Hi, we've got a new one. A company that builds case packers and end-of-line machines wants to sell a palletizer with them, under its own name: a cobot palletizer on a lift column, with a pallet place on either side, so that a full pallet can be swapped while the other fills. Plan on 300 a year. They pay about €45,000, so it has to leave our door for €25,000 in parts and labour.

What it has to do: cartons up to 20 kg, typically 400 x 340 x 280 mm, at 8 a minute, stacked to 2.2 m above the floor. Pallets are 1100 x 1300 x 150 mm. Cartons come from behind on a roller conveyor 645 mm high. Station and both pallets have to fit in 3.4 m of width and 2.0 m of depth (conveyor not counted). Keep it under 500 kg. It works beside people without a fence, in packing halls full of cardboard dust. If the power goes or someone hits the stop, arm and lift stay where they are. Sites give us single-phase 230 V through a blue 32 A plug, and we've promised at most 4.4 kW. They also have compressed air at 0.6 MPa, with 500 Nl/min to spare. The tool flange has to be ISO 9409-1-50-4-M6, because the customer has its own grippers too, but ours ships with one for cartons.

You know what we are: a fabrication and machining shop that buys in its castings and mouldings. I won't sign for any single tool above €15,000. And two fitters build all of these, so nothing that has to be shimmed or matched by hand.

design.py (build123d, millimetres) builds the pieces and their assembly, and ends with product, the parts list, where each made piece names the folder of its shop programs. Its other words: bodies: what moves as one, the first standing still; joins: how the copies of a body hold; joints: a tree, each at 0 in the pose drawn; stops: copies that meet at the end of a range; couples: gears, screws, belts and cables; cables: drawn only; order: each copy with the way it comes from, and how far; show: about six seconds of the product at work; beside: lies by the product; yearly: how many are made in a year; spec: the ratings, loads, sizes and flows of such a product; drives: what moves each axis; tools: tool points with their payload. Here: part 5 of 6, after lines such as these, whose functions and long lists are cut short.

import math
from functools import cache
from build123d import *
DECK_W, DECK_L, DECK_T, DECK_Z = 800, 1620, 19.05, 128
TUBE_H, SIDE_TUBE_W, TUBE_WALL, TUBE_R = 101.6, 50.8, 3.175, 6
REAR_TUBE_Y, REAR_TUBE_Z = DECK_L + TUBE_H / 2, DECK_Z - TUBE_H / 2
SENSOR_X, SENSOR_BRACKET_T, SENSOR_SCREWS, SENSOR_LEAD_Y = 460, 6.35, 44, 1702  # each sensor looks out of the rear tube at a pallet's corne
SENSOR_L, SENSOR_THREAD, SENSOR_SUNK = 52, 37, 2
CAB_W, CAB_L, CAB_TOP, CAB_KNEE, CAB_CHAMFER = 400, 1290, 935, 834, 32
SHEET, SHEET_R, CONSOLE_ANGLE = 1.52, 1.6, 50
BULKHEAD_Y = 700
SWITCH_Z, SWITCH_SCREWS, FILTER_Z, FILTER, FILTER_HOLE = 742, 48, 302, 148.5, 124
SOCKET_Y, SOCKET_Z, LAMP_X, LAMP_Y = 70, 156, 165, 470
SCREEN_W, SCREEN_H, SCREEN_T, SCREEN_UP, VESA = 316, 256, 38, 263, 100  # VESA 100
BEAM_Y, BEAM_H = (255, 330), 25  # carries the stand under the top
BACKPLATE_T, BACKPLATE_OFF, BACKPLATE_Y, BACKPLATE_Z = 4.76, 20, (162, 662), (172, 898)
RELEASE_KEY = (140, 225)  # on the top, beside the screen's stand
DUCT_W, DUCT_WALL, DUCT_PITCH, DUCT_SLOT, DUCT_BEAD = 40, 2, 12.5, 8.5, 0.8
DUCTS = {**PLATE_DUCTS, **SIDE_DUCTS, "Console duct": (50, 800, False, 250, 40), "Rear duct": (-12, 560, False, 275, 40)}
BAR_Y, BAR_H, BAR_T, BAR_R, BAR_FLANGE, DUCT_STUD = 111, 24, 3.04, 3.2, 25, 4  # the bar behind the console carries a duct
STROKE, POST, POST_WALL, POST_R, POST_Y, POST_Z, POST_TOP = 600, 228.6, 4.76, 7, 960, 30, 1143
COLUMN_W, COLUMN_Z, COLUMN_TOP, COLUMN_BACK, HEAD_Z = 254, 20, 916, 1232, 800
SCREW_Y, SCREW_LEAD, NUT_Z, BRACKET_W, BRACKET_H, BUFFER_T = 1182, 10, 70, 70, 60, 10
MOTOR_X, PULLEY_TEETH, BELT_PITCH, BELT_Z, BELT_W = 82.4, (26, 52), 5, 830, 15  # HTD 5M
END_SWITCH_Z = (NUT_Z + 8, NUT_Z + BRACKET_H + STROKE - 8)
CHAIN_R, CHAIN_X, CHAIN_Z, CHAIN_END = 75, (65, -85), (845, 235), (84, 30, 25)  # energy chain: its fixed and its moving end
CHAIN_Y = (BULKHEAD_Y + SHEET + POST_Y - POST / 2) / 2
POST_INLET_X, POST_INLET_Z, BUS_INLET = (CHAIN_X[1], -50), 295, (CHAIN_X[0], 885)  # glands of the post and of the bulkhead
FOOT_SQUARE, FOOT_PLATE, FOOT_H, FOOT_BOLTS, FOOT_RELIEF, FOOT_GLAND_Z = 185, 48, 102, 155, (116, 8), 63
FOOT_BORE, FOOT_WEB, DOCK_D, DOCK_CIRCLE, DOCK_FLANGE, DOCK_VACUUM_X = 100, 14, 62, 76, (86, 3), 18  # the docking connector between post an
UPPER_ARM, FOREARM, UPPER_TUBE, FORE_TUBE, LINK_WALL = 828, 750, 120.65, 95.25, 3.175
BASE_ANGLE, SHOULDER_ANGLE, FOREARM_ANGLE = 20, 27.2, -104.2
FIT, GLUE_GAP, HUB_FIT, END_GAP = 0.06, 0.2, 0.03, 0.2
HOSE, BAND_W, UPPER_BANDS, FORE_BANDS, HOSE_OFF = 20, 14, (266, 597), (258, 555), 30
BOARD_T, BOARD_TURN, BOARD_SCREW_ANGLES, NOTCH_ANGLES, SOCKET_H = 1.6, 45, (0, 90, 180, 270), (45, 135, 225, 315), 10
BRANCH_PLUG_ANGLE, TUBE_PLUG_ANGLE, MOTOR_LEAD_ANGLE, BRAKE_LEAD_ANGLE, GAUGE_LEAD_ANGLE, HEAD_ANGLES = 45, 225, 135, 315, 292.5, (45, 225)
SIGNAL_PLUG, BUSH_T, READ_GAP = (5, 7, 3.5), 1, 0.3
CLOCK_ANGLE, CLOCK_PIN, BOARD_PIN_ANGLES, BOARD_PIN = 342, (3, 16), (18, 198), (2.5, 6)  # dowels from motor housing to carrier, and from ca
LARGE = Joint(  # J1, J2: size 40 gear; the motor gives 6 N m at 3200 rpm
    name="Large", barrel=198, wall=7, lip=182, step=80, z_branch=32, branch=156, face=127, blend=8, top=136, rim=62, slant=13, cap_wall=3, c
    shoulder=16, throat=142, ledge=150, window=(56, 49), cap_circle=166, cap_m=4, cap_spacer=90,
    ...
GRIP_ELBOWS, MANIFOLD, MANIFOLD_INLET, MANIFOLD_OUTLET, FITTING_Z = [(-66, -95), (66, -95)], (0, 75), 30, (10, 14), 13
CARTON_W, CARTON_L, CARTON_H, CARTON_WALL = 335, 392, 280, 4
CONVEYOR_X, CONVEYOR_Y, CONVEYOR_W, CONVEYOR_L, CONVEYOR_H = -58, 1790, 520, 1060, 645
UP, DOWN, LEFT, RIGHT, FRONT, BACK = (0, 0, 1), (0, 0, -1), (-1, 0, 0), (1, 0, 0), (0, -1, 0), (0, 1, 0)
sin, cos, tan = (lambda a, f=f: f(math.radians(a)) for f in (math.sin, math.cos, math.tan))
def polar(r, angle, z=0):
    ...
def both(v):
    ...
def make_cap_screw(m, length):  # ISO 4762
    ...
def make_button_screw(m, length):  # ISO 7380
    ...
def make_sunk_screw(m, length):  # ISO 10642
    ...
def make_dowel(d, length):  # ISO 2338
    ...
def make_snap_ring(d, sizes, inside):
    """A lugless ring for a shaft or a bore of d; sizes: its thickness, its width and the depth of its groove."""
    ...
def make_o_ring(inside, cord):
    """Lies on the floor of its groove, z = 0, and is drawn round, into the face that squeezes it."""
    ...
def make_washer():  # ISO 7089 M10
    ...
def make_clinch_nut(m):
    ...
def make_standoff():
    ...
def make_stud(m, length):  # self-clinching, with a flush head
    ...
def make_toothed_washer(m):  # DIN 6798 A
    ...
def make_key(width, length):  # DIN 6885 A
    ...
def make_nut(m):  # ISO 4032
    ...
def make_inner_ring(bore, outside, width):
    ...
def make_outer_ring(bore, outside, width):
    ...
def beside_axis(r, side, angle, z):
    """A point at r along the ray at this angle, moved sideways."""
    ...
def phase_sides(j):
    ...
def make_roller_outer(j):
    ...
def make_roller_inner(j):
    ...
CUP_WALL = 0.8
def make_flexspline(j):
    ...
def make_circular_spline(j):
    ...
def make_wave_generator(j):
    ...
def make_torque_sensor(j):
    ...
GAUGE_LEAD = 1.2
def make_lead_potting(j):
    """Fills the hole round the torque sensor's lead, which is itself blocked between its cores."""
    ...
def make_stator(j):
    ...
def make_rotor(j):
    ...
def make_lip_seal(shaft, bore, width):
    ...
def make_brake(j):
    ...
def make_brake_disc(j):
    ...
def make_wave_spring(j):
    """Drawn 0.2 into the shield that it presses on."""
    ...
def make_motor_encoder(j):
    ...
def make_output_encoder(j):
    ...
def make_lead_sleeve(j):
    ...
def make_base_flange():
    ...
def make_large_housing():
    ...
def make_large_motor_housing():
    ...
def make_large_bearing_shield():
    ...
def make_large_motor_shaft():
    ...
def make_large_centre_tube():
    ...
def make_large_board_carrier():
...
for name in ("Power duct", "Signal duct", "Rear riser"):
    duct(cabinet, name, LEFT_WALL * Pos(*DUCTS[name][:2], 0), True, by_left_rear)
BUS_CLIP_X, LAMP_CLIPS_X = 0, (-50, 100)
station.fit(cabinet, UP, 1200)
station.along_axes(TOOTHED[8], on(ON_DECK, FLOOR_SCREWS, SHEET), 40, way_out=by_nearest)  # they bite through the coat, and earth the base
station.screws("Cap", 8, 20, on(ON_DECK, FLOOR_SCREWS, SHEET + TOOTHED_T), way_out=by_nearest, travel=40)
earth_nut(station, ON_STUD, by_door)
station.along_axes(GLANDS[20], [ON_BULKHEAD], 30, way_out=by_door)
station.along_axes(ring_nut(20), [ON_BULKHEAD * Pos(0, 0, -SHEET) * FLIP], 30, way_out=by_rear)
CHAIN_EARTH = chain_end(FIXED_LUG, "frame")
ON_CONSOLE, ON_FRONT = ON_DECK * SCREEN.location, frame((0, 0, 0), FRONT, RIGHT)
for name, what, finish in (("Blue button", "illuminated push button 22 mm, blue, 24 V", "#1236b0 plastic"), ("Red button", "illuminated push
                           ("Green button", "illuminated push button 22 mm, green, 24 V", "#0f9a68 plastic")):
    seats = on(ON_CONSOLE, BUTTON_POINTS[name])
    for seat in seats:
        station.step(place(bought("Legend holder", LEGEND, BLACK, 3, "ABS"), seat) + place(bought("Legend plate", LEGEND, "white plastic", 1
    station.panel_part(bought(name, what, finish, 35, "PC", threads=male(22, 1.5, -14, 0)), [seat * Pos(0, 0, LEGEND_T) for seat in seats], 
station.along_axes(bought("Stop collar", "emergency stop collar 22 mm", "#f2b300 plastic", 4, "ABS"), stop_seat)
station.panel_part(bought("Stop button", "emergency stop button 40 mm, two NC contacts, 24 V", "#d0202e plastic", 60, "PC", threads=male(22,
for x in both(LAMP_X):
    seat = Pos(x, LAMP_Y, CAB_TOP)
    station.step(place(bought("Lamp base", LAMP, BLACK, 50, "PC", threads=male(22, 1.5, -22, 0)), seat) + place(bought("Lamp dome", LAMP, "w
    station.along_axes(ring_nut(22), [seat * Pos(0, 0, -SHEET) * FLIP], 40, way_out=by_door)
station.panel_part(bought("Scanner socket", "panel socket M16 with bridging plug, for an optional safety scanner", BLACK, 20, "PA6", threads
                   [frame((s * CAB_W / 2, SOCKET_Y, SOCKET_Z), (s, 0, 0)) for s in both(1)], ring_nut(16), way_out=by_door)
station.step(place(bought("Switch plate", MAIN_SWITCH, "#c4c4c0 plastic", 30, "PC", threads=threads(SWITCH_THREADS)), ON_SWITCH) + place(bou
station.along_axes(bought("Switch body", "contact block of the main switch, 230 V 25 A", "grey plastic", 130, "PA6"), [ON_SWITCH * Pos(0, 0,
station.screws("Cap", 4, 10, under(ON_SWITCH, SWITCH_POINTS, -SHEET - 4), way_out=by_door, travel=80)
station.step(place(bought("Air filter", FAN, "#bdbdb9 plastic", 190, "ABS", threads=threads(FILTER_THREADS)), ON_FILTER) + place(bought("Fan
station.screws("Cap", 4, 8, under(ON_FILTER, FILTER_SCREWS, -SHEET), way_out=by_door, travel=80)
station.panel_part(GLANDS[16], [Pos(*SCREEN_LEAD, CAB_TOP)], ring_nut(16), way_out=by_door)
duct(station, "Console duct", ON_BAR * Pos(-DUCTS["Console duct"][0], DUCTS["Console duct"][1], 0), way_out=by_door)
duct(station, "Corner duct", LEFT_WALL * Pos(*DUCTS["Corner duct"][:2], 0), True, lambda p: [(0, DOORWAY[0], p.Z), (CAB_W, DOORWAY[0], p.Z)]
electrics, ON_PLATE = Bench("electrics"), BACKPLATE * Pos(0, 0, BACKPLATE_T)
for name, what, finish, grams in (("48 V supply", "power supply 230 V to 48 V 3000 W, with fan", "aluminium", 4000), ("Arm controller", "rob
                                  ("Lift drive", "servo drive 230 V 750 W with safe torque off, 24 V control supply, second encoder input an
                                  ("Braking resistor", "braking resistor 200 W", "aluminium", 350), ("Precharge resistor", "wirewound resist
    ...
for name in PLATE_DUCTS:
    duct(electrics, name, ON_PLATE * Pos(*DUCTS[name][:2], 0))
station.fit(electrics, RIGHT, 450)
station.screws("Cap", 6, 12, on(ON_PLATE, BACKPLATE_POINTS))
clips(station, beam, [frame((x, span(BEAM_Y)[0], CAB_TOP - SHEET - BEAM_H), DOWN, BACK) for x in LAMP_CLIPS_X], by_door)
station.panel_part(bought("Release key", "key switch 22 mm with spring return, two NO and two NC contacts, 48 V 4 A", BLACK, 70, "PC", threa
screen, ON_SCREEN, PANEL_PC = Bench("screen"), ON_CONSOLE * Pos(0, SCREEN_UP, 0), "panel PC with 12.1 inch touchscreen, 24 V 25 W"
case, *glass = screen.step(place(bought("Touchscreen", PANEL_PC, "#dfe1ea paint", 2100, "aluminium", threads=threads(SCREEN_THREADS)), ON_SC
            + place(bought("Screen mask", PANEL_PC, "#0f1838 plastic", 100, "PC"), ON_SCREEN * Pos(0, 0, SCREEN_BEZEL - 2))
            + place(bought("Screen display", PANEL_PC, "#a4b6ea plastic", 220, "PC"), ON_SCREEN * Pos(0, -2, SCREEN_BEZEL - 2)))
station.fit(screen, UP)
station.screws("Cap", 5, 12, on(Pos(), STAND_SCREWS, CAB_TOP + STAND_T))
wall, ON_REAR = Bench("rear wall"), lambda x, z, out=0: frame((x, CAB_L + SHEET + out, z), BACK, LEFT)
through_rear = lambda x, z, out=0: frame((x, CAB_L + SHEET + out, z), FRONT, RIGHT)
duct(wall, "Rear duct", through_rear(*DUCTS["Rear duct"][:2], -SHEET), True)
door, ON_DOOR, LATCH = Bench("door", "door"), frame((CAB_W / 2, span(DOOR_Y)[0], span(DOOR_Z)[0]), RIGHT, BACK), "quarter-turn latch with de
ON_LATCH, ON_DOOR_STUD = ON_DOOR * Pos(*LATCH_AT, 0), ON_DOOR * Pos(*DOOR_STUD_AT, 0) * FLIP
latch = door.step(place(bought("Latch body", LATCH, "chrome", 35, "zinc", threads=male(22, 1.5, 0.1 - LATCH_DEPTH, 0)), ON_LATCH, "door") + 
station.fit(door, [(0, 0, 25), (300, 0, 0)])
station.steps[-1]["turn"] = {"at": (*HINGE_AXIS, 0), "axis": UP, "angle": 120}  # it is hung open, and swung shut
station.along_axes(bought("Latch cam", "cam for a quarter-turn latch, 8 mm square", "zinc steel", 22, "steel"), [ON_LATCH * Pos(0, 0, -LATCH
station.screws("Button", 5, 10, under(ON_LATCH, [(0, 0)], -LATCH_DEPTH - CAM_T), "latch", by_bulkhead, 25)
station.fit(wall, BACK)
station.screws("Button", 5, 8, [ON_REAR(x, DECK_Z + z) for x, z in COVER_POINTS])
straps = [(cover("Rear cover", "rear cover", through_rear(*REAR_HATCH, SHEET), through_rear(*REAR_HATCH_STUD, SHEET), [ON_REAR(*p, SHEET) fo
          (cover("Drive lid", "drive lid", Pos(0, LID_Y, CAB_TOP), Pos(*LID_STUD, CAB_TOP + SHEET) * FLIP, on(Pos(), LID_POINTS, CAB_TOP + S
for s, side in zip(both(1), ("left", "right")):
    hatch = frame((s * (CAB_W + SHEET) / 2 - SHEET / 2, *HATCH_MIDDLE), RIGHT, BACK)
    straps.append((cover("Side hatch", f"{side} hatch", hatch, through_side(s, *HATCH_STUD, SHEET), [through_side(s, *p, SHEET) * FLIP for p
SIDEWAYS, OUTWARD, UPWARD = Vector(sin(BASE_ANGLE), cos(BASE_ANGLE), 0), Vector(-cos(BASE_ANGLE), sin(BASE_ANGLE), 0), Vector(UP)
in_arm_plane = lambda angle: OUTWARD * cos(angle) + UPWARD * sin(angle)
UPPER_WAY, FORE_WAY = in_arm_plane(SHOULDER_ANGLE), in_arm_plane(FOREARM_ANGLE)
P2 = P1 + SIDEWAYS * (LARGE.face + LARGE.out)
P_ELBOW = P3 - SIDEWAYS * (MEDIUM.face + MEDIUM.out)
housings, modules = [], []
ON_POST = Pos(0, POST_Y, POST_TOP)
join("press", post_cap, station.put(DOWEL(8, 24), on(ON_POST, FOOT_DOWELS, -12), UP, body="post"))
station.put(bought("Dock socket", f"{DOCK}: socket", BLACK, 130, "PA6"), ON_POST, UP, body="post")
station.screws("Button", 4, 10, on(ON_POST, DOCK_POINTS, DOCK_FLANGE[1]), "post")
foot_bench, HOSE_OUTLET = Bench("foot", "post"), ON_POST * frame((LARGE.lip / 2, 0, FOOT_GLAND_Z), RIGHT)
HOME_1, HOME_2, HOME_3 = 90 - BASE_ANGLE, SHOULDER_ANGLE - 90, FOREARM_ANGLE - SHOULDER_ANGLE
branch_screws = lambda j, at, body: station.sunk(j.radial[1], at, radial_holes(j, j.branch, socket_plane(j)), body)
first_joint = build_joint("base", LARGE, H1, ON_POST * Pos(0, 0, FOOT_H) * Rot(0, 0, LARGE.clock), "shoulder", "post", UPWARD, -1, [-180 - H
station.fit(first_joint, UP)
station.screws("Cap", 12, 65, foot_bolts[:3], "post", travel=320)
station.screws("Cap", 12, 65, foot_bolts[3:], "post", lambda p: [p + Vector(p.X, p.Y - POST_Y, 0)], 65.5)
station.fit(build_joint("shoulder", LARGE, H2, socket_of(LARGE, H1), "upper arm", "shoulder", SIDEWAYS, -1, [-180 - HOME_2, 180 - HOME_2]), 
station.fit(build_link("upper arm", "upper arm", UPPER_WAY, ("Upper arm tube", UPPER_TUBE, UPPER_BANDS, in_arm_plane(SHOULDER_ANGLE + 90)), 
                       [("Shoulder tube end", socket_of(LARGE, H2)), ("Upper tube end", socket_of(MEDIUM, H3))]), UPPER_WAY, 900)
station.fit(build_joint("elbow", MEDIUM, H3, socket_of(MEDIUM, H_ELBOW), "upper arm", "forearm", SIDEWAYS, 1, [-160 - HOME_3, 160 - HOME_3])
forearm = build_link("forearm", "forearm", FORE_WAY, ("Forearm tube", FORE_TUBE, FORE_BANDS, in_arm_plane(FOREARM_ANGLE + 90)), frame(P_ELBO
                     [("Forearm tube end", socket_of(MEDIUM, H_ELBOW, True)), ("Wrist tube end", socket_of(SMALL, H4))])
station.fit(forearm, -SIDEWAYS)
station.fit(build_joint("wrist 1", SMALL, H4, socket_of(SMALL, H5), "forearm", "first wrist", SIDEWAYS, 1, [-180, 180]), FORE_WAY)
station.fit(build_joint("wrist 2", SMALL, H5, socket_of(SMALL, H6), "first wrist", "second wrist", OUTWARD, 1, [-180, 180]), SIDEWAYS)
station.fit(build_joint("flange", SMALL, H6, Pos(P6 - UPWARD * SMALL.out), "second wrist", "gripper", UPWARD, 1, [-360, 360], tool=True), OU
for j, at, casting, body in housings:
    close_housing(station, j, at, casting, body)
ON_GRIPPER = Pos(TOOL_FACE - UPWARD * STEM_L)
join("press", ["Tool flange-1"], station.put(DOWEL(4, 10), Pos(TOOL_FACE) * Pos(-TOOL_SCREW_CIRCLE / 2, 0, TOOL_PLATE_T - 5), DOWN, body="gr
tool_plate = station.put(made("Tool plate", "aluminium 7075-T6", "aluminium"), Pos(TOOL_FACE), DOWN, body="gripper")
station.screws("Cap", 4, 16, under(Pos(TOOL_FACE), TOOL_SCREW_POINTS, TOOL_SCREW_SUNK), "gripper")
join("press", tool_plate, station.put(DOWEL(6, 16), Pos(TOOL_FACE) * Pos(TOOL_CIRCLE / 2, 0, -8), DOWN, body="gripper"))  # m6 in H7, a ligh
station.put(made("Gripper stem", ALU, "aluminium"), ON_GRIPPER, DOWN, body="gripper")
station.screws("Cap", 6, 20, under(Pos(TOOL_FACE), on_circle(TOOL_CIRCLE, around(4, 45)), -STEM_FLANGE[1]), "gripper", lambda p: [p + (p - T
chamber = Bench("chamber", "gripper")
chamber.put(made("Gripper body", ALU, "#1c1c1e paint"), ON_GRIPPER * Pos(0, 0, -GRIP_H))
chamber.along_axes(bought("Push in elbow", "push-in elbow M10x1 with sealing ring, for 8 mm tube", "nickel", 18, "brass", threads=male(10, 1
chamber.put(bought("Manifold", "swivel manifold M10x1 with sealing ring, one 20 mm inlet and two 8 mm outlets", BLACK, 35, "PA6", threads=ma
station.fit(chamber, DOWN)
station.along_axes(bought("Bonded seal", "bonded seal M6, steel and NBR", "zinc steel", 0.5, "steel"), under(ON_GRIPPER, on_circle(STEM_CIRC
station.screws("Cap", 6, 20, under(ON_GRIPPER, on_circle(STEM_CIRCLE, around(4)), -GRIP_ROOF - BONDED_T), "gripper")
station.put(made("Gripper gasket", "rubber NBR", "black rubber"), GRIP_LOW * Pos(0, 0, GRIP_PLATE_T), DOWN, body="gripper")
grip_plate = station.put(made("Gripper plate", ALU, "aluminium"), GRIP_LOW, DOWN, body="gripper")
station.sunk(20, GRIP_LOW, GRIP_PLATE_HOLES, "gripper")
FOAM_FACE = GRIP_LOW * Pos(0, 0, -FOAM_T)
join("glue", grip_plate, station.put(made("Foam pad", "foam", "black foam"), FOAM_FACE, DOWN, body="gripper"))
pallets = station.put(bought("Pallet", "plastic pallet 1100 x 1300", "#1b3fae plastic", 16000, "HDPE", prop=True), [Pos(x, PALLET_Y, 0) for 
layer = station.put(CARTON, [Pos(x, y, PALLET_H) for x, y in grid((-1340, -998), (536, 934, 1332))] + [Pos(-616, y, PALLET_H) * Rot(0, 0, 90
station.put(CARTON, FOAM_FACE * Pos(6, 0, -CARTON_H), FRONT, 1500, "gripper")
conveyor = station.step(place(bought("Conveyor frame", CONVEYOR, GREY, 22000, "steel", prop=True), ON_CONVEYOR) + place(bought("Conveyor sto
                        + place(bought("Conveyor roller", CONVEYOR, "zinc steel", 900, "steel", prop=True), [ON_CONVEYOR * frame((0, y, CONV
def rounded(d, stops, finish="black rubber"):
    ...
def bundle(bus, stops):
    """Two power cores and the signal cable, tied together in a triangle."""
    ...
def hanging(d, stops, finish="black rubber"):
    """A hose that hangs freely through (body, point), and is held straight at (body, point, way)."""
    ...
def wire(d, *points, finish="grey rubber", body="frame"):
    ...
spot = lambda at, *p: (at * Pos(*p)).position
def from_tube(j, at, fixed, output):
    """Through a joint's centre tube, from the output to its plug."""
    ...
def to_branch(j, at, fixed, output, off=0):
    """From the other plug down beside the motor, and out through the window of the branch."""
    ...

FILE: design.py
def round_edge(j, at, body, d, angle, side, start, plug_r, plug, finish):
    """A lead from start (r, z) out under the board, round its edge, and into a plug of this size on top of it."""
    face, z = plug_r + plug[0] / 2, j.z_board + BOARD_T + plug[2] / 2
    out, low = face + BEND * d, z - 2 * BEND * d
    way = [start, (start[0], low), (out, low)] if start[1] < j.z_brake else [start, (out, start[1])]
    wire(d, *[spot(at, *beside_axis(r, side, angle, h)) for r, h in way + [(out, z), (face, z)]], finish=finish, body=body)


# Supply rails
#   230 V 20 A: mains inlet, terminals, main switch, breakers. C20 feeds the 48 V supply and the lift drive; C6 feeds the 24 V supply.
#   Earth: from the inlet to the rear wall and the bulkhead. From the welded cabinet, straps go to the door and all four covers, and a lead through the energy chain to the post,
#     whose bare top carries the arm's foot. Beyond it there is nothing over 48 V.
#   48 V 63 A, motors: 48 V supply, 63 A fuse, both contactors in series, arm controller with its brake chopper, then two cores from board to board.
#     They are 10 mm2 as far as J3, whose board has a 20 A fuse before the wrist's 2.5 mm2. The bridges give peaks of 58, 30 and 11.5 A; the controller keeps the sum under 63 A.
#     What the arm feeds back while it lowers or stops, the chopper passes into its 1 ohm resistor from 54 V on, also while the contactors are open.
#     The boards' 3.1 mF are charged through the pre-charge relay and 10 ohm, which bridge the second contactor: 4.8 A at first, 3.6 J.
#     Only within 0.5 V of the supply, after 0.15 s, does the relay's monitor pass on that contactor's coil current.
#   48 V 4 A, LOGIC: 48 V supply, 4 A fuse, arm controller, signal cable. It keeps the boards' processors and encoders alive through a stop.
#   48 V 4 A, SAFE: the same fuse, the auxiliary contacts of both contactors in series, arm controller, signal cable. It alone feeds the gate drivers and the brakes of the six boards.
#   24 V 10 mA, PERMIT: a delayed contact of the safety relay, arm controller, signal cable. On each board it holds a second switch in the brake's return, which the processor cannot turn on.
#   24 V 10 A: 24 V supply, for safety relay, IO module, arm controller, touchscreen, fan, and the lift drive with its two brakes and end switches; 7.5 A in all.
#     Its 0 V meets that of the 48 V in the arm controller.
#   The signal cable has five cores: SAFE, PERMIT, LOGIC and the CAN pair, which ends in 120 ohm in the controller and in the terminator on J6.
# Drivers and inputs
#   Each joint's board drives its motor (three cores) and its brake, and reads its torque sensor, its own temperature and the two encoder heads on its underside; it limits the motor's I2t.
#   The lift drive runs the lift motor (power cable) and reads its encoder (signal cable) and both end switches.
#     It works the motor's brake and the one on the screw, both through the brake relay's contacts, and reads the screw's encoder: if screw and motor disagree, the belt has failed and the brakes close.
#   The IO module reads the buttons, the pallet sensors, the conveyor's carton sensor and the ejector's vacuum switch; it switches the lamps, the ejector's valves and the conveyor's run signal.
#   The stop button and the scanner sockets open both channels of the safety relay. Its instant contacts make controller and lift drive stop under power, and stop the conveyor.
#     After 0.5 s its delayed contacts drop both contactors, the pre-charge relay, PERMIT, the brake relay and the lift drive's torque; the vacuum stays on.
#     The loss of SAFE or of PERMIT alone closes the arm's brakes, and either channel of the brake relay the lift's. Each board reads both cores: if one stays live in a stop, the controller bars the reset.
#     The upper left button resets the relay, if the mirror contacts show both contactors, the pre-charge relay and the brake relay open.
#   To free someone, a joint is chosen on the touchscreen and the release key beside it is held: SAFE and PERMIT are then live without the motors' rail. That joint's brake opens,
#     and its low switches short the windings, so it sinks only some degrees a second. The key's NC contacts lie in both stop channels: with a stuck key the station cannot start.
# A lead with several cores in one sheath is drawn as one cable, simplified. All plugs are snapped over their crimped contacts after the leads are threaded.
cables, BEND = [], 3.1  # least radius, in diameters
J1, J2, J3, J4, J5, J6 = modules
for j, at, fixed, _ in modules:
    for side in phase_sides(j):
        round_edge(j, at, fixed, j.lead[2], MOTOR_LEAD_ANGLE, side, (j.lead[0], j.z_stack + j.stack + j.turns), j.phase_r, j.motor_plug, "orange rubber")
    round_edge(j, at, fixed, 2, BRAKE_LEAD_ANGLE, 0, (j.brake / 2, j.z_brake + j.brake_h - 5), j.signal_r, SIGNAL_PLUG, "red rubber")
    face, z = j.signal_r + SIGNAL_PLUG[0] / 2, j.z_board + BOARD_T + SIGNAL_PLUG[2] / 2
    wire(GAUGE_LEAD, *[spot(at, *polar(r, GAUGE_LEAD_ANGLE, h)) for r, h in ((j.gauge_lead, j.z_ring + CUP_WALL + 1), (j.gauge_lead, j.z_encoder), (face + 4, j.z_carrier), (face + 4, z), (face, z))], body=fixed)
bundle("Large", to_branch(*J1) + from_tube(*J2))
bundle("Large", to_branch(*J2, 10) + to_branch(*J3, 10)[::-1])
bundle("Small", from_tube(*J3)[::-1] + [("forearm", P_ELBOW)] + to_branch(*J4)[::-1])
bundle("Small", from_tube(*J4)[::-1] + to_branch(*J5)[::-1])
bundle("Small", from_tube(*J5)[::-1] + to_branch(*J6)[::-1])


def lift_loop(y, top, end):
    """Down through the energy chain's fixed end, round its bend, and up through its moving end; the bend rises as the post does."""
    low = CHAIN_Z[1] - CHAIN_END[1] / 2 - CHAIN_R - 3
    return [("frame", (CHAIN_X[0], y, top)), ("frame", (CHAIN_X[0], y, low), CHAIN_R), ("post", (CHAIN_X[1], y, low), CHAIN_R), ("post", (CHAIN_X[1], y, end))]


on_frame = lambda *points: [("frame", p) for p in points]
on_post = lambda *points: [("post", p) for p in points]
for y in both(CHAIN_BANDS / 2):
    rounded(20, lift_loop(CHAIN_Y + y, CHAIN_Z[0] - CHAIN_END[1] / 2, CHAIN_Z[1] - CHAIN_END[1] / 2), BLACK)
PLATE_X, (bus_y, bus_z, *_, bus_depth) = ON_PLATE.position.X, PANEL_UNITS["Arm controller"]
bundle("Large", on_frame(*[(x, y, bus_z + 100) for x, y in ((PLATE_X + bus_depth, bus_y + 72), (BUS_CLIP_X, bus_y + 72), (BUS_CLIP_X, BULKHEAD_Y - CLIP_OFF))],
                         (BUS_CLIP_X, BULKHEAD_Y - CLIP_OFF, 780), (BUS_INLET[0], BULKHEAD_Y - 75, BUS_INLET[1])) + lift_loop(CHAIN_Y - 8, BUS_INLET[1], POST_INLET_Z)
       + on_post((POST_INLET_X[1], CHAIN_Y + 16, POST_INLET_Z), (POST_INLET_X[1], POST_Y, POST_INLET_Z), (POST_INLET_X[1], POST_Y, 500), (0, POST_Y, 800), spot(ON_POST, 0, 0, -DOCK_DEPTH)))
bundle("Large", on_post(spot(ON_POST, 0, 0, FOOT_WEB + DOCK_FLANGE[1])) + from_tube(*J1))
outside, by_wall = CAB_L + SHEET + EJECTOR_SIZE[2] - 13, CAB_W / 2 - SHEET - CLIP_OFF
rounded(14, on_frame((VACUUM_INLET[0], outside, EJECTOR[1] + EJECTOR_SIZE[1] / 2), *[(x, y, VACUUM_INLET[1]) for x, y in ((VACUUM_INLET[0], outside), (VACUUM_INLET[0], CAB_L - 40), (by_wall, CAB_L - 130), (by_wall, CHAIN_Y + 8))])
        + lift_loop(CHAIN_Y + 8, VACUUM_INLET[1], POST_INLET_Z)
        + on_post((POST_INLET_X[0], POST_Y - 40, POST_INLET_Z), (POST_INLET_X[0], POST_Y - 40, 600), (DOCK_VACUUM_X, POST_Y - 40, 850), (DOCK_VACUUM_X, POST_Y, 1000), spot(ON_POST, DOCK_VACUUM_X, 0, 0)))
rounded(14, on_post(spot(ON_POST, DOCK_VACUUM_X, 0, 0.5), spot(ON_POST, DOCK_VACUUM_X, 0, FOOT_GLAND_Z), spot(HOSE_OUTLET, 0, 0, 22)))

# The hose: a loop at the foot, then along both links, and a second loop down to the gripper
upper = lambda s, off, side=0: P2 + UPPER_WAY * s + in_arm_plane(SHOULDER_ANGLE + 90) * off + SIDEWAYS * side
fore = lambda s, off: P_ELBOW + FORE_WAY * s + in_arm_plane(FOREARM_ANGLE + 90) * off
UPPER_HOSE, FORE_HOSE, HOSE_END = UPPER_TUBE / 2 + HOSE_OFF, FORE_TUBE / 2 + HOSE_OFF, spot(ON_GRIPPER, MANIFOLD[0] - MANIFOLD_INLET, MANIFOLD[1], FITTING_Z)
hanging(HOSE, [("post", spot(HOSE_OUTLET, 0, 0, 22), RIGHT), *on_post((178, 955, 1145), (201, 935, 1040), (176, 870, 975), (122, 820, 1020), (96, 825, 1140)),
               ("shoulder", (96, 880, 1306)), ("shoulder", (110, 930, 1401)), ("shoulder", (100, 1025, 1461)), ("upper arm", upper(100, 103)),
               ("upper arm", upper(UPPER_BANDS[0], UPPER_HOSE), UPPER_WAY), ("upper arm", upper(450, 84)), ("upper arm", upper(UPPER_BANDS[1], UPPER_HOSE), UPPER_WAY), ("upper arm", upper(UPPER_ARM - 50, 115)),
               ("upper arm", upper(UPPER_ARM + 60, 100, -50)), ("forearm", fore(-50, 100) + SIDEWAYS * 70), ("forearm", fore(40, 115)), ("forearm", fore(150, 103)),
               ("forearm", fore(FORE_BANDS[0], FORE_HOSE), FORE_WAY), ("forearm", fore(410, 64)), ("forearm", fore(FORE_BANDS[1], FORE_HOSE), FORE_WAY), ("forearm", fore(640, 130)),
               ("second wrist", fore(722, 242)), ("second wrist", fore(800, 350)), ("gripper", HOSE_END + Vector(-180, -15, 22)), ("gripper", HOSE_END, RIGHT)])
for x, y in GRIP_ELBOWS:
    outlet = (MANIFOLD[0] + math.copysign(MANIFOLD_OUTLET[0], x), MANIFOLD[1] - MANIFOLD_OUTLET[1], FITTING_Z)
    hanging(8, [("gripper", spot(ON_GRIPPER, *outlet), FRONT), ("gripper", spot(ON_GRIPPER, 0.62 * x, 0, FITTING_Z + 4)), ("gripper", spot(ON_GRIPPER, x, y + 24, FITTING_Z), FRONT)])

# In the cabinet. The leads lie in the ducts and clips, and all are insulated for 230 V; mains and the lift motor's power have a duct of their own through the lift bay.
LOWER, UPPER, RISER_Y = DUCTS["Lower duct"][1], DUCTS["Upper duct"][1], DUCTS["Plate riser"][0]
SIDE_X, BACK_Y, BEHIND_COLUMN, SWITCH_BACK = 27 - CAB_W / 2, CAB_L - 25, COLUMN_BACK + 9, SHEET + 4 + 55  # the middle of the leads on the left side, and on the rear wall


def unit_span(unit):
    """The lower and the upper face of a unit."""
    z, h = (PANEL_UNITS[unit][1], PANEL_UNITS[unit][3]) if unit in PANEL_UNITS else (DIN_Z, RAIL_UNITS[unit][2])
    return z - h / 2, z + h / 2


def beside(unit):
    low, high = unit_span(unit)
    return [LOWER] if high < LOWER else [UPPER] if low > UPPER else [LOWER, UPPER]


def in_lane(z, lane):
    return z + (lane if z == UPPER else -lane)


def terminal(unit, slot, z, level, lane):
    """From the duct at height z, through one of its slots, to the unit."""
    y = DUCTS["Upper duct" if z == UPPER else "Lower duct"][0] + slot * DUCT_PITCH
    return [(PLATE_X + level, y, in_lane(z, lane)), (PLATE_X + level, y, min(unit_span(unit), key=lambda face: abs(face - z)))]


def lead_points(start, unit, slot, level, lane):
    """start: a unit and its slot, or one of WAYS. Each way ends at the front of the upper duct, or under the riser."""
    riser = lambda z: (PLATE_X + level, RISER_Y + lane, z)
    if start in WAYS:
        points = WAYS[start](level, lane)
        z = UPPER if points[-1][1] < BACKPLATE_Y[0] else None
        points = points if z else [*points, riser(points[-1][2])]
    else:
        z = next((z for z in beside(start[0]) if z in beside(unit)), beside(start[0])[0])
        points = terminal(*start, z, level, lane)[::-1]
    end = z if z in beside(unit) else beside(unit)[0]
    return points + [riser(in_lane(h, lane)) for h in (z, end) if h and z != end] + terminal(unit, slot, end, level, lane)


def by_console(i, j, *points):
    """Down into the console's duct, and along it to the backplate; i and j are the lead's place in it."""
    (x, _, z), y, middle = tuple(points[-1]), BAR_Y + i, DUCTS["Console duct"][1] + j
    return lambda level, lane: [*points, (x, y, z), (x, y, middle), *[(-85, y, middle)] * (x > -85), (PLATE_X + level, y, UPPER + lane)]


def by_corner(i, j, *points):
    """Up the duct in the front corner."""
    y, z = DUCTS["Corner duct"][0] + j, points[-1][2]
    return lambda level, lane: [*points, (SIDE_X + i, y, z), (SIDE_X + i, y, 700), (PLATE_X + level, y, UPPER + lane)]


def along_side(i, *points):
    """From the back through a duct on the left side, and through the bulkhead's window."""
    _, y, z = points[-1]
    return lambda level, lane: [*points, (SIDE_X + i, y, z), (SIDE_X + i, BULKHEAD_Y - 12, z)]


def down_rear(i, j, *points, side="Signal duct"):
    """To the left along the rear wall, and down its riser."""
    x, _, z = points[-1]
    return lambda level, lane: [*points, (x, BACK_Y + j, z), (SIDE_X + i, BACK_Y + j, z), *along_side(i, (SIDE_X + i, BACK_Y + j, DUCTS[side][1] - j))(level, lane)[1:]]


def by_rear_duct(i, j, start, *points, side="Signal duct"):
    x, _, z = (start, *points)[-1]
    level_z = DUCTS["Rear duct"][1] - i
    return lambda level, lane: [start, *points, (x, BACK_Y + j, z), *down_rear(i, j, (x, BACK_Y + j, level_z), side=side)(level, lane)[1:]]


behind_button = lambda point, depth, seat: by_console(*seat, *[spot(ON_CONSOLE, *point, LEGEND_T - depth - more) for more in (0, 10)])
SIGNAL_Z, BRAKE_Z, SERVO_Z, UNDER_BEAM = DUCTS["Signal duct"][1], SCREW_BRAKE_Z + 15, HEAD_Z - 110, CAB_TOP - SHEET - BEAM_H - CLIP_OFF
WAYS = {"inlet": along_side(1, (MAINS_INLET[0] - INLET_BACK[0] / 2, BACK_Y + 12, MAINS_INLET[1])),
        "earth stud": lambda level, lane: [spot(ON_STUD, 0, 0, 16), (EARTH_STUD[0], RISER_Y + lane, EARTH_STUD[1])],
        **{name: lambda level, lane, z=SWITCH_Z + dz: [(0, SWITCH_BACK, z), (0, 95, z), (PLATE_X + level, 95, UPPER + lane)] for name, dz in (("switch in", -18), ("switch out", 18))},
        **{f"button {k}": behind_button(point, 42, seat) for k, (point, seat) in enumerate(zip(sum(BUTTON_POINTS.values(), []), ((15, 0), (21, 0), (15, 6), (9, 0), (9, -2), (9, 6))))},
        "stop": behind_button(BUTTON_POINTS["Stop button"][0], 48, (15, -6)),
        **{name: by_console(i, -8, *[(RELEASE_KEY[0] + dx, RELEASE_KEY[1], CAB_TOP - depth) for depth in (42, 70)]) for name, i, dx in (("key to SAFE", 27, -4), ("key to relay", 21, 4))},
        "screen": by_console(27, 6, *[spot(ON_SCREEN, SCREEN_LEAD[0], 10, SCREEN_BEZEL - SCREEN_T - depth) for depth in (0, 21)], (*SCREEN_LEAD, CAB_TOP - 70)),
        **{f"{side} lamp": by_console(*seat, (x, LAMP_Y, CAB_TOP - 22), (x, LAMP_Y, UNDER_BEAM), (clip, LAMP_Y, UNDER_BEAM)) for side, seat, x, clip in zip(("left", "right"), ((21, 8), (32, 0)), both(LAMP_X), LAMP_CLIPS_X)},
        "fan": by_corner(-6, -8, (0, 56, FILTER_Z), (0, 80, FILTER_Z), (SIDE_X - 6, 80, FILTER_Z)),
        "left scanner": by_corner(6, 0, (16 - CAB_W / 2, SOCKET_Y, SOCKET_Z), (SIDE_X + 6, SOCKET_Y, SOCKET_Z)),
        "right scanner": by_corner(0, 8, (CAB_W / 2 - 16, SOCKET_Y, SOCKET_Z), *[(x, SOCKET_Y, DECK_Z + SHEET + CLIP_OFF) for x in (140, -100)], (-130, DUCTS["Corner duct"][0] + 8, SOCKET_Z)),
        **{f"{side} sensor": along_side(10, spot(seat, 0, 0, -SENSOR_L), (seat.position.X, SENSOR_LEAD_Y, REAR_TUBE_Z), (x, SENSOR_LEAD_Y, SENSOR_LEAD_Z), (x, BEHIND_COLUMN, SENSOR_LEAD_Z), (x, BEHIND_COLUMN, SIGNAL_Z + dz))
           for side, seat, x, dz in zip(("left", "right"), sensor_seats, SENSOR_EXITS, (-10, -4))},
        "lower switch": along_side(10, *[(END_SWITCH_X, COLUMN_REAR + y, END_SWITCH_Z[0]) for y in (11, 27)], (-85, BEHIND_COLUMN, END_SWITCH_Z[0]), (-85, BEHIND_COLUMN, SIGNAL_Z + 3)),
        "upper switch": down_rear(-10, -8, *[(x, COLUMN_REAR + y, END_SWITCH_Z[1]) for x, y in ((END_SWITCH_X, 11), (END_SWITCH_X, 27), (CLIP_OFF - COLUMN_W / 2, 27))]),
        **{name: down_rear(-10, j, (x, SCREW_Y + SCREW_BRAKE[0] / 2 - 0.2, BRAKE_Z)) for name, x, j in (("screw brake", -4, -3), ("screw encoder", 4, 4))},
        "servo power": by_rear_duct(4, -4, (MOTOR_X + 20, SCREW_Y + 40, SERVO_Z), side="Power duct"),
        "servo encoder": by_rear_duct(-3.5, -3, (MOTOR_X, SCREW_Y + 40, SERVO_Z)),
        "servo brake": by_rear_duct(-3.5, 4, (MOTOR_X - 20, SCREW_Y + 40, SERVO_Z)),
        "ejector": by_rear_duct(-3.5, 10, *[(x, CAB_L + 45, z) for x, z in ((EJECTOR[0] - EJECTOR_SIZE[0] / 2, EJECTOR[1] - 70), (EJECTOR_LEAD[0], EJECTOR[1] - 70), EJECTOR_LEAD)]),
        **{name: along_side(i, *[(CONVEYOR_SOCKET[0] + dx, y, CONVEYOR_SOCKET[1]) for y in (CAB_L + SHEET - 16, BEHIND_COLUMN + 3 - dx)]) for name, i, dx in (("carton sensor", 10, 3), ("conveyor stop", 4, -3))}}

# The wiring list: diameter and colour, from, to which unit and through which slot, height over the backplate, and lane in the ducts
WIRING = [
    (11, "black", "inlet", "Terminal block", -14, 21, -3), (4, "green", "earth stud", "Terminal block", -12, 24, 12), (9, "black", "switch in", "Terminal block", -15, 23, -4),
    (9, "black", "switch out", "Circuit breaker", -10, 33, 4), (8, "black", ("Circuit breaker", -8), "48 V supply", -11, 32, -2), (7, "black", ("Circuit breaker", -9), "Lift drive", 12, 30, -11),
    (5, "black", ("Circuit breaker", -11), "24 V supply", 1, 15, 7), (8, "orange", "servo power", "Lift drive", 12, 70, 11), (5, "white", ("Lift drive", 11), "Braking resistor", 7, 11, 15),
    (6, "red", ("48 V supply", -9), "Bus fuse", -6, 32, 5), (6, "red", ("Bus fuse", -4), "First contactor", -7, 49, -2), (6, "red", ("First contactor", -5), "Second contactor", 1, 68, 9),
    (6, "red", ("Second contactor", 1), "Arm controller", 4, 8, 0), (6, "black", ("48 V supply", -7), "Arm controller", 4, 18, -1), (3, "red", ("First contactor", -7), "Precharge relay", -2, 54, -2),
    (3, "red", ("Precharge relay", -2), "Precharge resistor", -12, 11, -5), (3, "red", ("Precharge resistor", -12), "Second contactor", 0, 10, -1),
    (3, "red", ("Bus fuse", -5), "Arm controller", 14, 28, 7), (3, "yellow", ("Bus fuse", -5), "First contactor", -8, 45, 8), (3, "yellow", ("First contactor", -5), "Second contactor", 2, 60, -2),
    (3, "yellow", ("Second contactor", 2), "Arm controller", 5, 49, -2), (4, "yellow", "key to SAFE", "Second contactor", -2, 70, -7), (4, "yellow", "key to relay", "Safety relay", 5, 66, -1),
    (4, "yellow", "stop", "Safety relay", 4, 64, 12), (4, "yellow", "left scanner", "Safety relay", 6, 58, -11), (4, "yellow", "right scanner", "Safety relay", 4, 59, 5),
    (4, "yellow", "conveyor stop", "Safety relay", 5, 35, 9), (4, "yellow", ("Safety relay", 6), "First contactor", -6, 65, -12), (4, "yellow", ("Safety relay", 4), "Precharge relay", -2, 20, 6),
    (4, "yellow", ("Safety relay", 4), "Arm controller", 13, 50, -14), (4, "yellow", ("Safety relay", 6), "Lift drive", 11, 12, -7), (4, "yellow", ("Safety relay", 5), "Brake relay", 8, 47, -2),
    (4, "yellow", ("Precharge relay", -2), "Second contactor", 1, 49, -11), (3, "grey", "button 0", "Safety relay", 6, 7, 10), (4, "grey", ("Safety relay", 6), "IO module", 12, 19, 7),
    (4, "blue", ("24 V supply", 1), "Safety relay", 3, 47, -10), (4, "blue", ("24 V supply", 1), "IO module", 15, 31, 10), (4, "blue", ("24 V supply", 2), "Arm controller", 5, 54, -14),
    (4, "blue", ("24 V supply", 1), "Lift drive", 14, 72, 5), (3, "blue", "fan", "24 V supply", 0, 60, 10), (5, "grey", ("Brake relay", 7), "Lift drive", 13, 62, 1),
    (5, "grey", "screw brake", "Brake relay", 8, 53, -6), (4, "grey", "servo brake", "Brake relay", 7, 12, 7), (6, "green", "servo encoder", "Lift drive", 13, 59, 8),
    (4, "green", "screw encoder", "Lift drive", 14, 12, -4), (4, "grey", "lower switch", "Lift drive", 14, 64, 10), (4, "grey", "upper switch", "Lift drive", 15, 8, 8),
    (4, "grey", ("Arm controller", 3), "Lift drive", 13, 45, 10), (4, "grey", ("IO module", 12), "Arm controller", 15, 46, -14), (6, "black", "screen", "Arm controller", 12, 40, -4),
    (3, "grey", "button 1", "IO module", 11, 42, 14), (3, "grey", "button 2", "IO module", 16, 7, -9), (3, "grey", "button 3", "IO module", 11, 8, 6), (3, "grey", "button 4", "IO module", 15, 41, 10),
    (3, "grey", "button 5", "IO module", 13, 39, 13), (4, "grey", "left lamp", "IO module", 15, 7, 0), (4, "grey", "right lamp", "IO module", 16, 41, 2),
    (4, "grey", "ejector", "IO module", 13, 16, 8), (4, "grey", "carton sensor", "IO module", 14, 46, 8), (3.5, "grey", "left sensor", "IO module", 13, 20, 6),
    (3.5, "grey", "right sensor", "IO module", 13, 45, -5), (7, "white", ("Chopper resistor", -16), "Arm controller", 2, 8, 11),
]
for d, colour, *lead in WIRING:
    wire(d, *lead_points(*lead), finish=f"{colour} rubber")

earth_pin, stud_tip = Vector(MAINS_INLET[0], BACK_Y + 12, MAINS_INLET[1]), lambda stud, more=0: spot(stud, 0, 0, 16 + more)
ON_WALL_STUD, earth_x, earth_z = through_rear(*COVER_STUD), SIDE_X - 9, MAINS_INLET[1] + 14
wire(4, earth_pin + Vector(INLET_BACK[0] / 2, 0, 0), earth_pin + Vector(45, 0, 0), stud_tip(ON_WALL_STUD, 28) + Vector(-30, 0, 0), stud_tip(ON_WALL_STUD, 28), stud_tip(ON_WALL_STUD), finish="green rubber")
wire(4, earth_pin + Vector(-20, 0, 14), (earth_x, earth_pin.Y, earth_z), (earth_x, BULKHEAD_Y - 25, earth_z), (earth_x, BULKHEAD_Y - 25, 160), (EARTH_STUD[0] - 40, BULKHEAD_Y - 40, 160), stud_tip(ON_STUD, 20), stud_tip(ON_STUD), finish="green rubber")
hanging(4, [("frame", stud_tip(ON_STUD), FRONT), ("frame", (EARTH_STUD[0] + 10, 600, 200)), ("frame", (110, 570, 300)), ("frame", (140, 610, 290)), ("door", stud_tip(ON_DOOR_STUD), RIGHT)], "green rubber")
for on_cover, on_wall in straps:  # each hangs in a loop, and has a plug, so that its cover can be set aside
    ends = [(stud_tip(stud), Vector(way_of(stud))) for stud in (on_cover, on_wall)]
    below = [tip + way * 22 - UPWARD * 30 for tip, way in ends]
    bottom = (below[0] + below[1]) / 2 - UPWARD * 75
    hanging(4, [("frame", *ends[0]), *on_frame(below[0], bottom, below[1]), ("frame", ends[1][0], -ends[1][1])], "green rubber")
earth_y, over_ends = CHAIN_Y - 17.5, [z + 30 for z in CHAIN_Z]
rounded(4, on_frame(CHAIN_EARTH.position, spot(CHAIN_EARTH, 0, 0, 28), (CHAIN_X[0] + 22, earth_y - 20, over_ends[0])) + lift_loop(earth_y, *over_ends)
        + on_post((CHAIN_X[1] - 24, earth_y + 20, over_ends[1]), spot(POST_EARTH, 0, 0, 30), POST_EARTH.position), "green rubber")
air_port = spot(ON_REAR(*REGULATOR), -REGULATOR_PORT[0], 0, REGULATOR_PORT[1])
wire(10, air_port, (EJECTOR[0], air_port.Y, air_port.Z), (EJECTOR[0], air_port.Y, EJECTOR[1] - EJECTOR_SIZE[1] / 2), finish="blue plastic")
conveyor_leg, lying = CONVEYOR_X + CONVEYOR_W / 2 - 24, DECK_Z + 3.5
wire(6, *[spot(ON_REAR(*CONVEYOR_SOCKET), 0, 0, out) for out in (25, 90)], (-20, 1420, lying), (conveyor_leg, 1560, lying), (conveyor_leg, CONVEYOR_Y, lying), finish="black rubber")


def pose(lift, rise=0, reach=0, swing=0, lean=0):
    """Joint values that keep the gripper level and square to the station, with the wrist so much higher and further out."""
    out = UPPER_ARM * cos(SHOULDER_ANGLE) + FOREARM * cos(FOREARM_ANGLE) + reach
    up = UPPER_ARM * sin(SHOULDER_ANGLE) + FOREARM * sin(FOREARM_ANGLE) + rise
    fold = math.acos((out ** 2 + up ** 2 - UPPER_ARM ** 2 - FOREARM ** 2) / (2 * UPPER_ARM * FOREARM))
    shoulder = math.degrees(math.atan2(up, out) + math.atan2(FOREARM * math.sin(fold), UPPER_ARM + FOREARM * math.cos(fold))) - SHOULDER_ANGLE
    elbow = -math.degrees(fold) - HOME_3
    return {name: round(v, 2) for name, v in {"lift": lift, "base": -swing, "shoulder": shoulder, "elbow": elbow, "wrist 1": -shoulder - elbow, "wrist 2": lean, "flange": swing}.items()}


AT_CONVEYOR = dict(reach=352, swing=57.4)
SET_DOWN = CONVEYOR_H + 6 - (FOAM_FACE.position.Z - CARTON_H)
CYCLE = [(pose(280, 120, 40), 1.5), (pose(340, 100, 200, 30, 8), 0.6), (pose(340, 20, **AT_CONVEYOR), 0.6), (pose(240, SET_DOWN - 240, **AT_CONVEYOR), 0.7), (pose(340, 20, **AT_CONVEYOR), 0.6), (pose(280, 120, 40), 1), (pose(0), 1.5)]

if __name__ == "__main__":
    assembly = Compound(children=[
        places["Deck"][0] * make_deck(),  # Deck-1
        *copies("Side tube", make_side_tube()),  # Side tube
        places["Centre tube"][0] * make_centre_tube(),  # Centre tube-1
        places["Rear tube"][0] * make_rear_tube(),  # Rear tube-1
        *copies("Side tube end", make_side_tube_end()),  # Side tube end
        places["Centre tube end"][0] * make_centre_tube_end(),  # Centre tube end-1
        *copies("Rear tube end", make_rear_tube_end()),  # Rear tube end
        *copies("Lashing eye", make_lashing_eye()),  # Lashing eye
        places["Well pan"][0] * make_well_pan(),  # Well pan-1
        *copies("Grommet", make_grommet(TUBE_WALL)),  # Grommet
        *copies("Sheet grommet", make_grommet(SHEET)),  # Sheet grommet
        places["Centre cover"][0] * make_centre_cover(),  # Centre cover-1
        *copies("Button screw M4x10", make_button_screw(4, 10)),  # Button screw M4x10
        *copies("Front anchor", make_anchor_bracket()),  # Front anchor
        *copies("Washer M10", make_washer()),  # Washer M10
        *copies("Cap screw M10x20", make_cap_screw(10, 20)),  # Cap screw M10x20
        *copies("Rear anchor", make_anchor_bracket()),  # Rear anchor
        *copies("Sensor bracket", make_sensor_bracket()),  # Sensor bracket
        *copies("Pallet sensor", make_pallet_sensor()),  # Pallet sensor
        *copies("Ring nut M12", make_ring_nut(12, *RING_NUTS[12][1:])),  # Ring nut M12
        *copies("Sunk screw M5x12", make_sunk_screw(5, 12)),  # Sunk screw M5x12
        places["Rail plate"][0] * make_rail_plate(),  # Rail plate-1
        places["Column sole"][0] * make_column_sole(),  # Column sole-1
        *copies("Column cheek", make_column_cheek()),  # Column cheek
        *copies("Column foot", make_column_foot()),  # Column foot
        *copies("Column gusset", make_column_gusset()),  # Column gusset
        *copies("Dowel 8x16", make_dowel(8, 16)),  # Dowel 8x16
        *copies("Cable clip", make_cable_clip()),  # Cable clip
        *copies("Toothed washer M5", make_toothed_washer(5)),  # Toothed washer M5
        *copies("Dowel 6x12", make_dowel(6, 12)),  # Dowel 6x12
        places["Post"][0] * make_post(),  # Post-1
        places["Post cap"][0] * make_post_cap(),  # Post cap-1
        places["Carriage plate"][0] * make_carriage_plate(),  # Carriage plate-1
        *copies("Chain lug", make_chain_lug()),  # Chain lug
        *copies("Guide rail", make_guide_rail()),  # Guide rail
        *copies("Guide block", make_guide_block()),  # Guide block
        *copies("Cap screw M6x25", make_cap_screw(6, 25)),  # Cap screw M6x25
        *copies("Cap screw M6x20", make_cap_screw(6, 20)),  # Cap screw M6x20
        *copies("Buffer", make_buffer()),  # Buffer
        *copies("End switch", make_end_switch()),  # End switch
        *copies("Cap screw M3x16", make_cap_screw(3, 16)),  # Cap screw M3x16
        places["Loose support"][0] * make_loose_support(),  # Loose support-1
        places["Loose support sleeve"][0] * make_loose_support_sleeve(),  # Loose support sleeve-1
        *copies("Cap screw M6x16", make_cap_screw(6, 16)),  # Cap screw M6x16
        places["Ball screw"][0] * make_ball_screw(),  # Ball screw-1
        places["Ball nut"][0] * make_ball_nut(),  # Ball nut-1
        places["Nut bracket"][0] * make_nut_bracket(),  # Nut bracket-1
        *copies("Cap screw M8x140", make_cap_screw(8, 140)),  # Cap screw M8x140
        places["Column head"][0] * make_column_head(),  # Column head-1
        *copies("Sleeve M6x20", make_sleeve(6, 20)),  # Sleeve M6x20
        places["Fixed support"][0] * make_fixed_support(),  # Fixed support-1
        places["Fixed support sleeve"][0] * make_fixed_support_sleeve(),  # Fixed support sleeve-1
        *copies("Cap screw M6x45", make_cap_screw(6, 45)),  # Cap screw M6x45
        *copies("Cap screw M5x25", make_cap_screw(5, 25)),  # Cap screw M5x25
        places["Locknut"][0] * make_locknut(),  # Locknut-1
        places["Servo motor"][0] * make_servo_motor(),  # Servo motor-1
        places["Servo shaft"][0] * make_servo_shaft(),  # Servo shaft-1
        places["Key 6x20"][0] * make_key(6, 20),  # Key 6x20-1
        places["Motor pulley"][0] * make_pulley(0),  # Motor pulley-1
        *copies("Set screw M5x8", make_set_screw()),  # Set screw M5x8
        *copies("Key 5x20", make_key(5, 20)),  # Key 5x20
        places["Screw pulley"][0] * make_pulley(1),  # Screw pulley-1
        places["Belt"][0] * make_belt(),  # Belt-1
        *copies("Sleeve M5x50", make_sleeve(5, 50)),  # Sleeve M5x50
        places["Brake bridge"][0] * make_brake_bridge(),  # Brake bridge-1
        *copies("Cap screw M5x80", make_cap_screw(5, 80)),  # Cap screw M5x80
        places["Screw brake"][0] * make_screw_brake(),  # Screw brake-1
        places["Screw brake disc"][0] * make_screw_brake_disc(),  # Screw brake disc-1
        *copies("Cap screw M4x40", make_cap_screw(4, 40)),  # Cap screw M4x40
        *copies("Cap screw M10x30", make_cap_screw(10, 30)),  # Cap screw M10x30
        *copies("Gland M20", make_gland(20, 14.5, 22)),  # Gland M20
        places["Cabinet floor"][0] * make_cabinet_floor(),  # Cabinet floor-1
        places["Cabinet front"][0] * make_cabinet_front(),  # Cabinet front-1
        places["Bulkhead"][0] * make_bulkhead(),  # Bulkhead-1
        *copies("Earth stud", make_stud(6, 16)),  # Earth stud
        *copies("Duct stud", make_stud(DUCT_STUD, 10)),  # Duct stud
        *copies("Nut M4", make_nut(4)),  # Nut M4
        places["Cabinet left side"][0] * make_cabinet_left_side(),  # Cabinet left side-1
        *copies("Clinch nut M5", make_clinch_nut(5)),  # Clinch nut M5
        *copies("Standoff M6x20", make_standoff()),  # Standoff M6x20
        places["Cabinet right side"][0] * make_cabinet_right_side(),  # Cabinet right side-1
        places["Door stop"][0] * make_door_stop(),  # Door stop-1
        places["Cabinet top"][0] * make_cabinet_top(),  # Cabinet top-1
        *copies("Hinge pin", make_hinge_pin()),  # Hinge pin
        places["Top beam"][0] * make_top_beam(),  # Top beam-1
        places["Post wiper"][0] * make_post_wiper(),  # Post wiper-1
        places["Door seal"][0] * make_door_seal(),  # Door seal-1
        *copies("Window grommet", make_window_grommet()),  # Window grommet
        *copies("Toothed washer M8", make_toothed_washer(8)),  # Toothed washer M8
        *copies("Cap screw M8x20", make_cap_screw(8, 20)),  # Cap screw M8x20
        *copies("Toothed washer M6", make_toothed_washer(6)),  # Toothed washer M6
        *copies("Nut M6", make_nut(6)),  # Nut M6
        *copies("Ring nut M20", make_ring_nut(20, *RING_NUTS[20][1:])),  # Ring nut M20
        *copies("Chain end", make_chain_end()),  # Chain end
        *copies("Cap screw M5x30", make_cap_screw(5, 30)),  # Cap screw M5x30
        *copies("Legend holder", make_legend_holder()),  # Legend holder
        *copies("Legend plate", make_legend_plate()),  # Legend plate
        *copies("Blue button", make_button()),  # Blue button
        *copies("Ring nut M22", make_ring_nut(22, *RING_NUTS[22][1:])),  # Ring nut M22
        *copies("Red button", make_button()),  # Red button
        places["Green button"][0] * make_button(),  # Green button-1
        places["Stop collar"][0] * make_stop_collar(),  # Stop collar-1
        places["Stop button"][0] * make_stop_button(),  # Stop button-1
        *copies("Lamp base", make_lamp_base()),  # Lamp base
        *copies("Lamp dome", make_lamp_dome()),  # Lamp dome
        *copies("Scanner socket", make_scanner_socket()),  # Scanner socket
        *copies("Ring nut M16", make_ring_nut(16, *RING_NUTS[16][1:])),  # Ring nut M16
        places["Switch plate"][0] * make_switch_plate(),  # Switch plate-1
        places["Switch knob"][0] * make_switch_knob(),  # Switch knob-1
        places["Switch body"][0] * make_switch_body(),  # Switch body-1
        *copies("Cap screw M4x10", make_cap_screw(4, 10)),  # Cap screw M4x10
        *copies("Air filter", make_air_filter()),  # Air filter
        places["Fan"][0] * make_fan(),  # Fan-1
        *copies("Cap screw M4x8", make_cap_screw(4, 8)),  # Cap screw M4x8
        *copies("Gland M16", make_gland(16, 10.5, 20)),  # Gland M16
        places["Touchscreen"][0] * make_touchscreen(),  # Touchscreen-1
        places["Screen mask"][0] * make_screen_mask(),  # Screen mask-1
        places["Screen display"][0] * make_screen_display(),  # Screen display-1
        places["Screen stand"][0] * make_screen_stand(),  # Screen stand-1
        *copies("Cap screw M4x12", make_cap_screw(4, 12)),  # Cap screw M4x12
        *copies("Cap screw M5x12", make_cap_screw(5, 12)),  # Cap screw M5x12
        places["Backplate"][0] * make_backplate(),  # Backplate-1
        places["Duct bar"][0] * make_duct_bar(),  # Duct bar-1
        places["Lower duct"][0] * make_duct("Lower duct"),  # Lower duct-1
        places["Lower duct cover"][0] * make_duct_cover("Lower duct"),  # Lower duct cover-1
        places["Upper duct"][0] * make_duct("Upper duct"),  # Upper duct-1
        places["Upper duct cover"][0] * make_duct_cover("Upper duct"),  # Upper duct cover-1
        places["Plate riser"][0] * make_duct("Plate riser"),  # Plate riser-1
        places["Plate riser cover"][0] * make_duct_cover("Plate riser"),  # Plate riser cover-1
        places["Power duct"][0] * make_duct("Power duct"),  # Power duct-1
        places["Power duct cover"][0] * make_duct_cover("Power duct"),  # Power duct cover-1
        places["Signal duct"][0] * make_duct("Signal duct"),  # Signal duct-1
        places["Signal duct cover"][0] * make_duct_cover("Signal duct"),  # Signal duct cover-1
        places["Rear riser"][0] * make_duct("Rear riser"),  # Rear riser-1
        places["Rear riser cover"][0] * make_duct_cover("Rear riser"),  # Rear riser cover-1
        places["Corner duct"][0] * make_duct("Corner duct"),  # Corner duct-1
        places["Corner duct cover"][0] * make_duct_cover("Corner duct"),  # Corner duct cover-1
        places["Console duct"][0] * make_duct("Console duct"),  # Console duct-1
        places["Console duct cover"][0] * make_duct_cover("Console duct"),  # Console duct cover-1
        places["Rear duct"][0] * make_duct("Rear duct"),  # Rear duct-1
        places["Rear duct cover"][0] * make_duct_cover("Rear duct"),  # Rear duct cover-1
        places["Precharge resistor"][0] * make_panel_unit(*PANEL_UNITS["Precharge resistor"][2:]),  # Precharge resistor-1
        places["Precharge relay"][0] * make_rail_unit("Precharge relay"),  # Precharge relay-1
        places["Brake relay"][0] * make_rail_unit("Brake relay"),  # Brake relay-1
        places["48 V supply"][0] * make_panel_unit(*PANEL_UNITS["48 V supply"][2:]),  # 48 V supply-1
        places["Arm controller"][0] * make_panel_unit(*PANEL_UNITS["Arm controller"][2:]),  # Arm controller-1
        places["Lift drive"][0] * make_panel_unit(*PANEL_UNITS["Lift drive"][2:]),  # Lift drive-1
        places["Braking resistor"][0] * make_panel_unit(*PANEL_UNITS["Braking resistor"][2:]),  # Braking resistor-1
        places["Chopper resistor"][0] * make_panel_unit(*PANEL_UNITS["Chopper resistor"][2:]),  # Chopper resistor-1
        places["First contactor"][0] * make_panel_unit(*PANEL_UNITS["First contactor"][2:]),  # First contactor-1
        places["Second contactor"][0] * make_panel_unit(*PANEL_UNITS["Second contactor"][2:]),  # Second contactor-1
        places["DIN rail"][0] * make_din_rail(),  # DIN rail-1
        *copies("Button screw M4x6", make_button_screw(4, 6)),  # Button screw M4x6
        places["Terminal block"][0] * make_rail_unit("Terminal block"),  # Terminal block-1
        places["Circuit breaker"][0] * make_rail_unit("Circuit breaker"),  # Circuit breaker-1
        places["Bus fuse"][0] * make_rail_unit("Bus fuse"),  # Bus fuse-1
        places["Safety relay"][0] * make_rail_unit("Safety relay"),  # Safety relay-1
        places["24 V supply"][0] * make_rail_unit("24 V supply"),  # 24 V supply-1
        places["IO module"][0] * make_rail_unit("IO module"),  # IO module-1
        *copies("Cap screw M6x12", make_cap_screw(6, 12)),  # Cap screw M6x12
        places["Rear cover"][0] * make_rear_cover(),  # Rear cover-1
        places["Rear wall"][0] * make_rear_wall(),  # Rear wall-1
        places["Drive lid"][0] * make_drive_lid(),  # Drive lid-1
        *copies("Clinch nut M4", make_clinch_nut(4)),  # Clinch nut M4
        places["Filter regulator"][0] * make_filter_regulator(),  # Filter regulator-1
        *copies("Cap screw M5x8", make_cap_screw(5, 8)),  # Cap screw M5x8
        places["Vacuum ejector"][0] * make_panel_unit(*EJECTOR_SIZE),  # Vacuum ejector-1
        places["Mains inlet"][0] * make_mains_inlet(),  # Mains inlet-1
        places["Conveyor socket"][0] * make_scanner_socket(),  # Conveyor socket-1
        places["Release key"][0] * make_release_key(),  # Release key-1
        places["Door"][0] * make_door(),  # Door-1
        *copies("Hinge knuckle", make_hinge_knuckle()),  # Hinge knuckle
        places["Latch body"][0] * make_latch_body(),  # Latch body-1
        places["Latch insert"][0] * make_latch_insert(),  # Latch insert-1
        places["Latch cam"][0] * make_latch_cam(),  # Latch cam-1
        places["Button screw M5x10"][0] * make_button_screw(5, 10),  # Button screw M5x10-1
        *copies("Button screw M5x8", make_button_screw(5, 8)),  # Button screw M5x8
        *copies("Side hatch", make_side_hatch()),  # Side hatch
        *copies("Dowel 8x24", make_dowel(8, 24)),  # Dowel 8x24
        places["Dock socket"][0] * make_dock_socket(),  # Dock socket-1
        places["Arm foot"][0] * make_arm_foot(),  # Arm foot-1
        places["Dock plug"][0] * make_dock_plug(),  # Dock plug-1
        places["Hose connector"][0] * make_gland(20, 14.5, 22),  # Hose connector-1
        *copies("Large motor housing", make_large_motor_housing()),  # Large motor housing
        *copies("Large stator", make_stator(LARGE)),  # Large stator
        *copies("Large motor shaft", make_large_motor_shaft()),  # Large motor shaft
        *copies("Large rotor", make_rotor(LARGE)),  # Large rotor
        *copies("Bearing 6808 outer", make_outer_ring(*LARGE.bearing)),  # Bearing 6808 outer
        *copies("Bearing 6808 inner", make_inner_ring(*LARGE.bearing)),  # Bearing 6808 inner
        *copies("Large wave spring", make_wave_spring(LARGE)),  # Large wave spring
        *copies("Large bearing shield", make_large_bearing_shield()),  # Large bearing shield
        *copies("Large lead sleeve", make_lead_sleeve(LARGE)),  # Large lead sleeve
        *copies("Cap screw M4x16", make_cap_screw(4, 16)),  # Cap screw M4x16
        *copies("Key 3x12", make_key(3, 12)),  # Key 3x12
        *copies("Large brake", make_brake(LARGE)),  # Large brake
        *copies("Large brake disc", make_brake_disc(LARGE)),  # Large brake disc
        *copies("Button screw M4x35", make_button_screw(4, 35)),  # Button screw M4x35
        *copies("Large motor encoder", make_motor_encoder(LARGE)),  # Large motor encoder
        *copies("Large shaft seal", make_lip_seal(*LARGE.shaft_seal)),  # Large shaft seal
        *copies("Large shaft snap ring", make_snap_ring(LARGE.main[0], LARGE.snap, False)),  # Large shaft snap ring
        *copies("Large bore snap ring", make_snap_ring(LARGE.main[1], LARGE.snap, True)),  # Large bore snap ring
        *copies("Large flexspline O-ring", make_o_ring(*LARGE.o_rings[0])),  # Large flexspline O-ring
        *copies("Large spline O-ring", make_o_ring(*LARGE.o_rings[1])),  # Large spline O-ring
        *copies("Large lead potting", make_lead_potting(LARGE)),  # Large lead potting
        *copies("Bearing 6809 outer", make_outer_ring(*LARGE.main)),  # Bearing 6809 outer
        *copies("Bearing 6809 inner", make_inner_ring(*LARGE.main)),  # Bearing 6809 inner
        *copies("Dowel 3x16", make_dowel(*CLOCK_PIN)),  # Dowel 3x16
        *copies("Dowel 2.5x6", make_dowel(*BOARD_PIN)),  # Dowel 2.5x6
        *copies("Large roller bearing outer", make_roller_outer(LARGE)),  # Large roller bearing outer
        *copies("Large flexspline", make_flexspline(LARGE)),  # Large flexspline
        *copies("Large roller bearing inner", make_roller_inner(LARGE)),  # Large roller bearing inner
        *copies("Large circular spline", make_circular_spline(LARGE)),  # Large circular spline
        *copies("Large wave generator", make_wave_generator(LARGE)),  # Large wave generator
        *copies("Large torque sensor", make_torque_sensor(LARGE)),  # Large torque sensor
        places["Base flange"][0] * make_base_flange(),  # Base flange-1
        *copies("Large nose seal", make_lip_seal(*LARGE.nose_seal)),  # Large nose seal
        *copies("Large centre tube", make_large_centre_tube()),  # Large centre tube
        *copies("Cap screw M8x50", make_cap_screw(8, 50)),  # Cap screw M8x50
        *copies("Large output encoder", make_output_encoder(LARGE)),  # Large output encoder
        *copies("Bearing 6705 outer", make_outer_ring(*LARGE.tube_bearing)),  # Bearing 6705 outer
        *copies("Bearing 6705 inner", make_inner_ring(*LARGE.tube_bearing)),  # Bearing 6705 inner
        *copies("Large housing", make_large_housing()),  # Large housing
        *copies("Cap screw M6x50", make_cap_screw(6, 50)),  # Cap screw M6x50
        *copies("Large output seal", make_lip_seal(LARGE.flange, LARGE.gear + FIT, LARGE.seal_w)),  # Large output seal
        *copies("Large board carrier", make_large_board_carrier()),  # Large board carrier
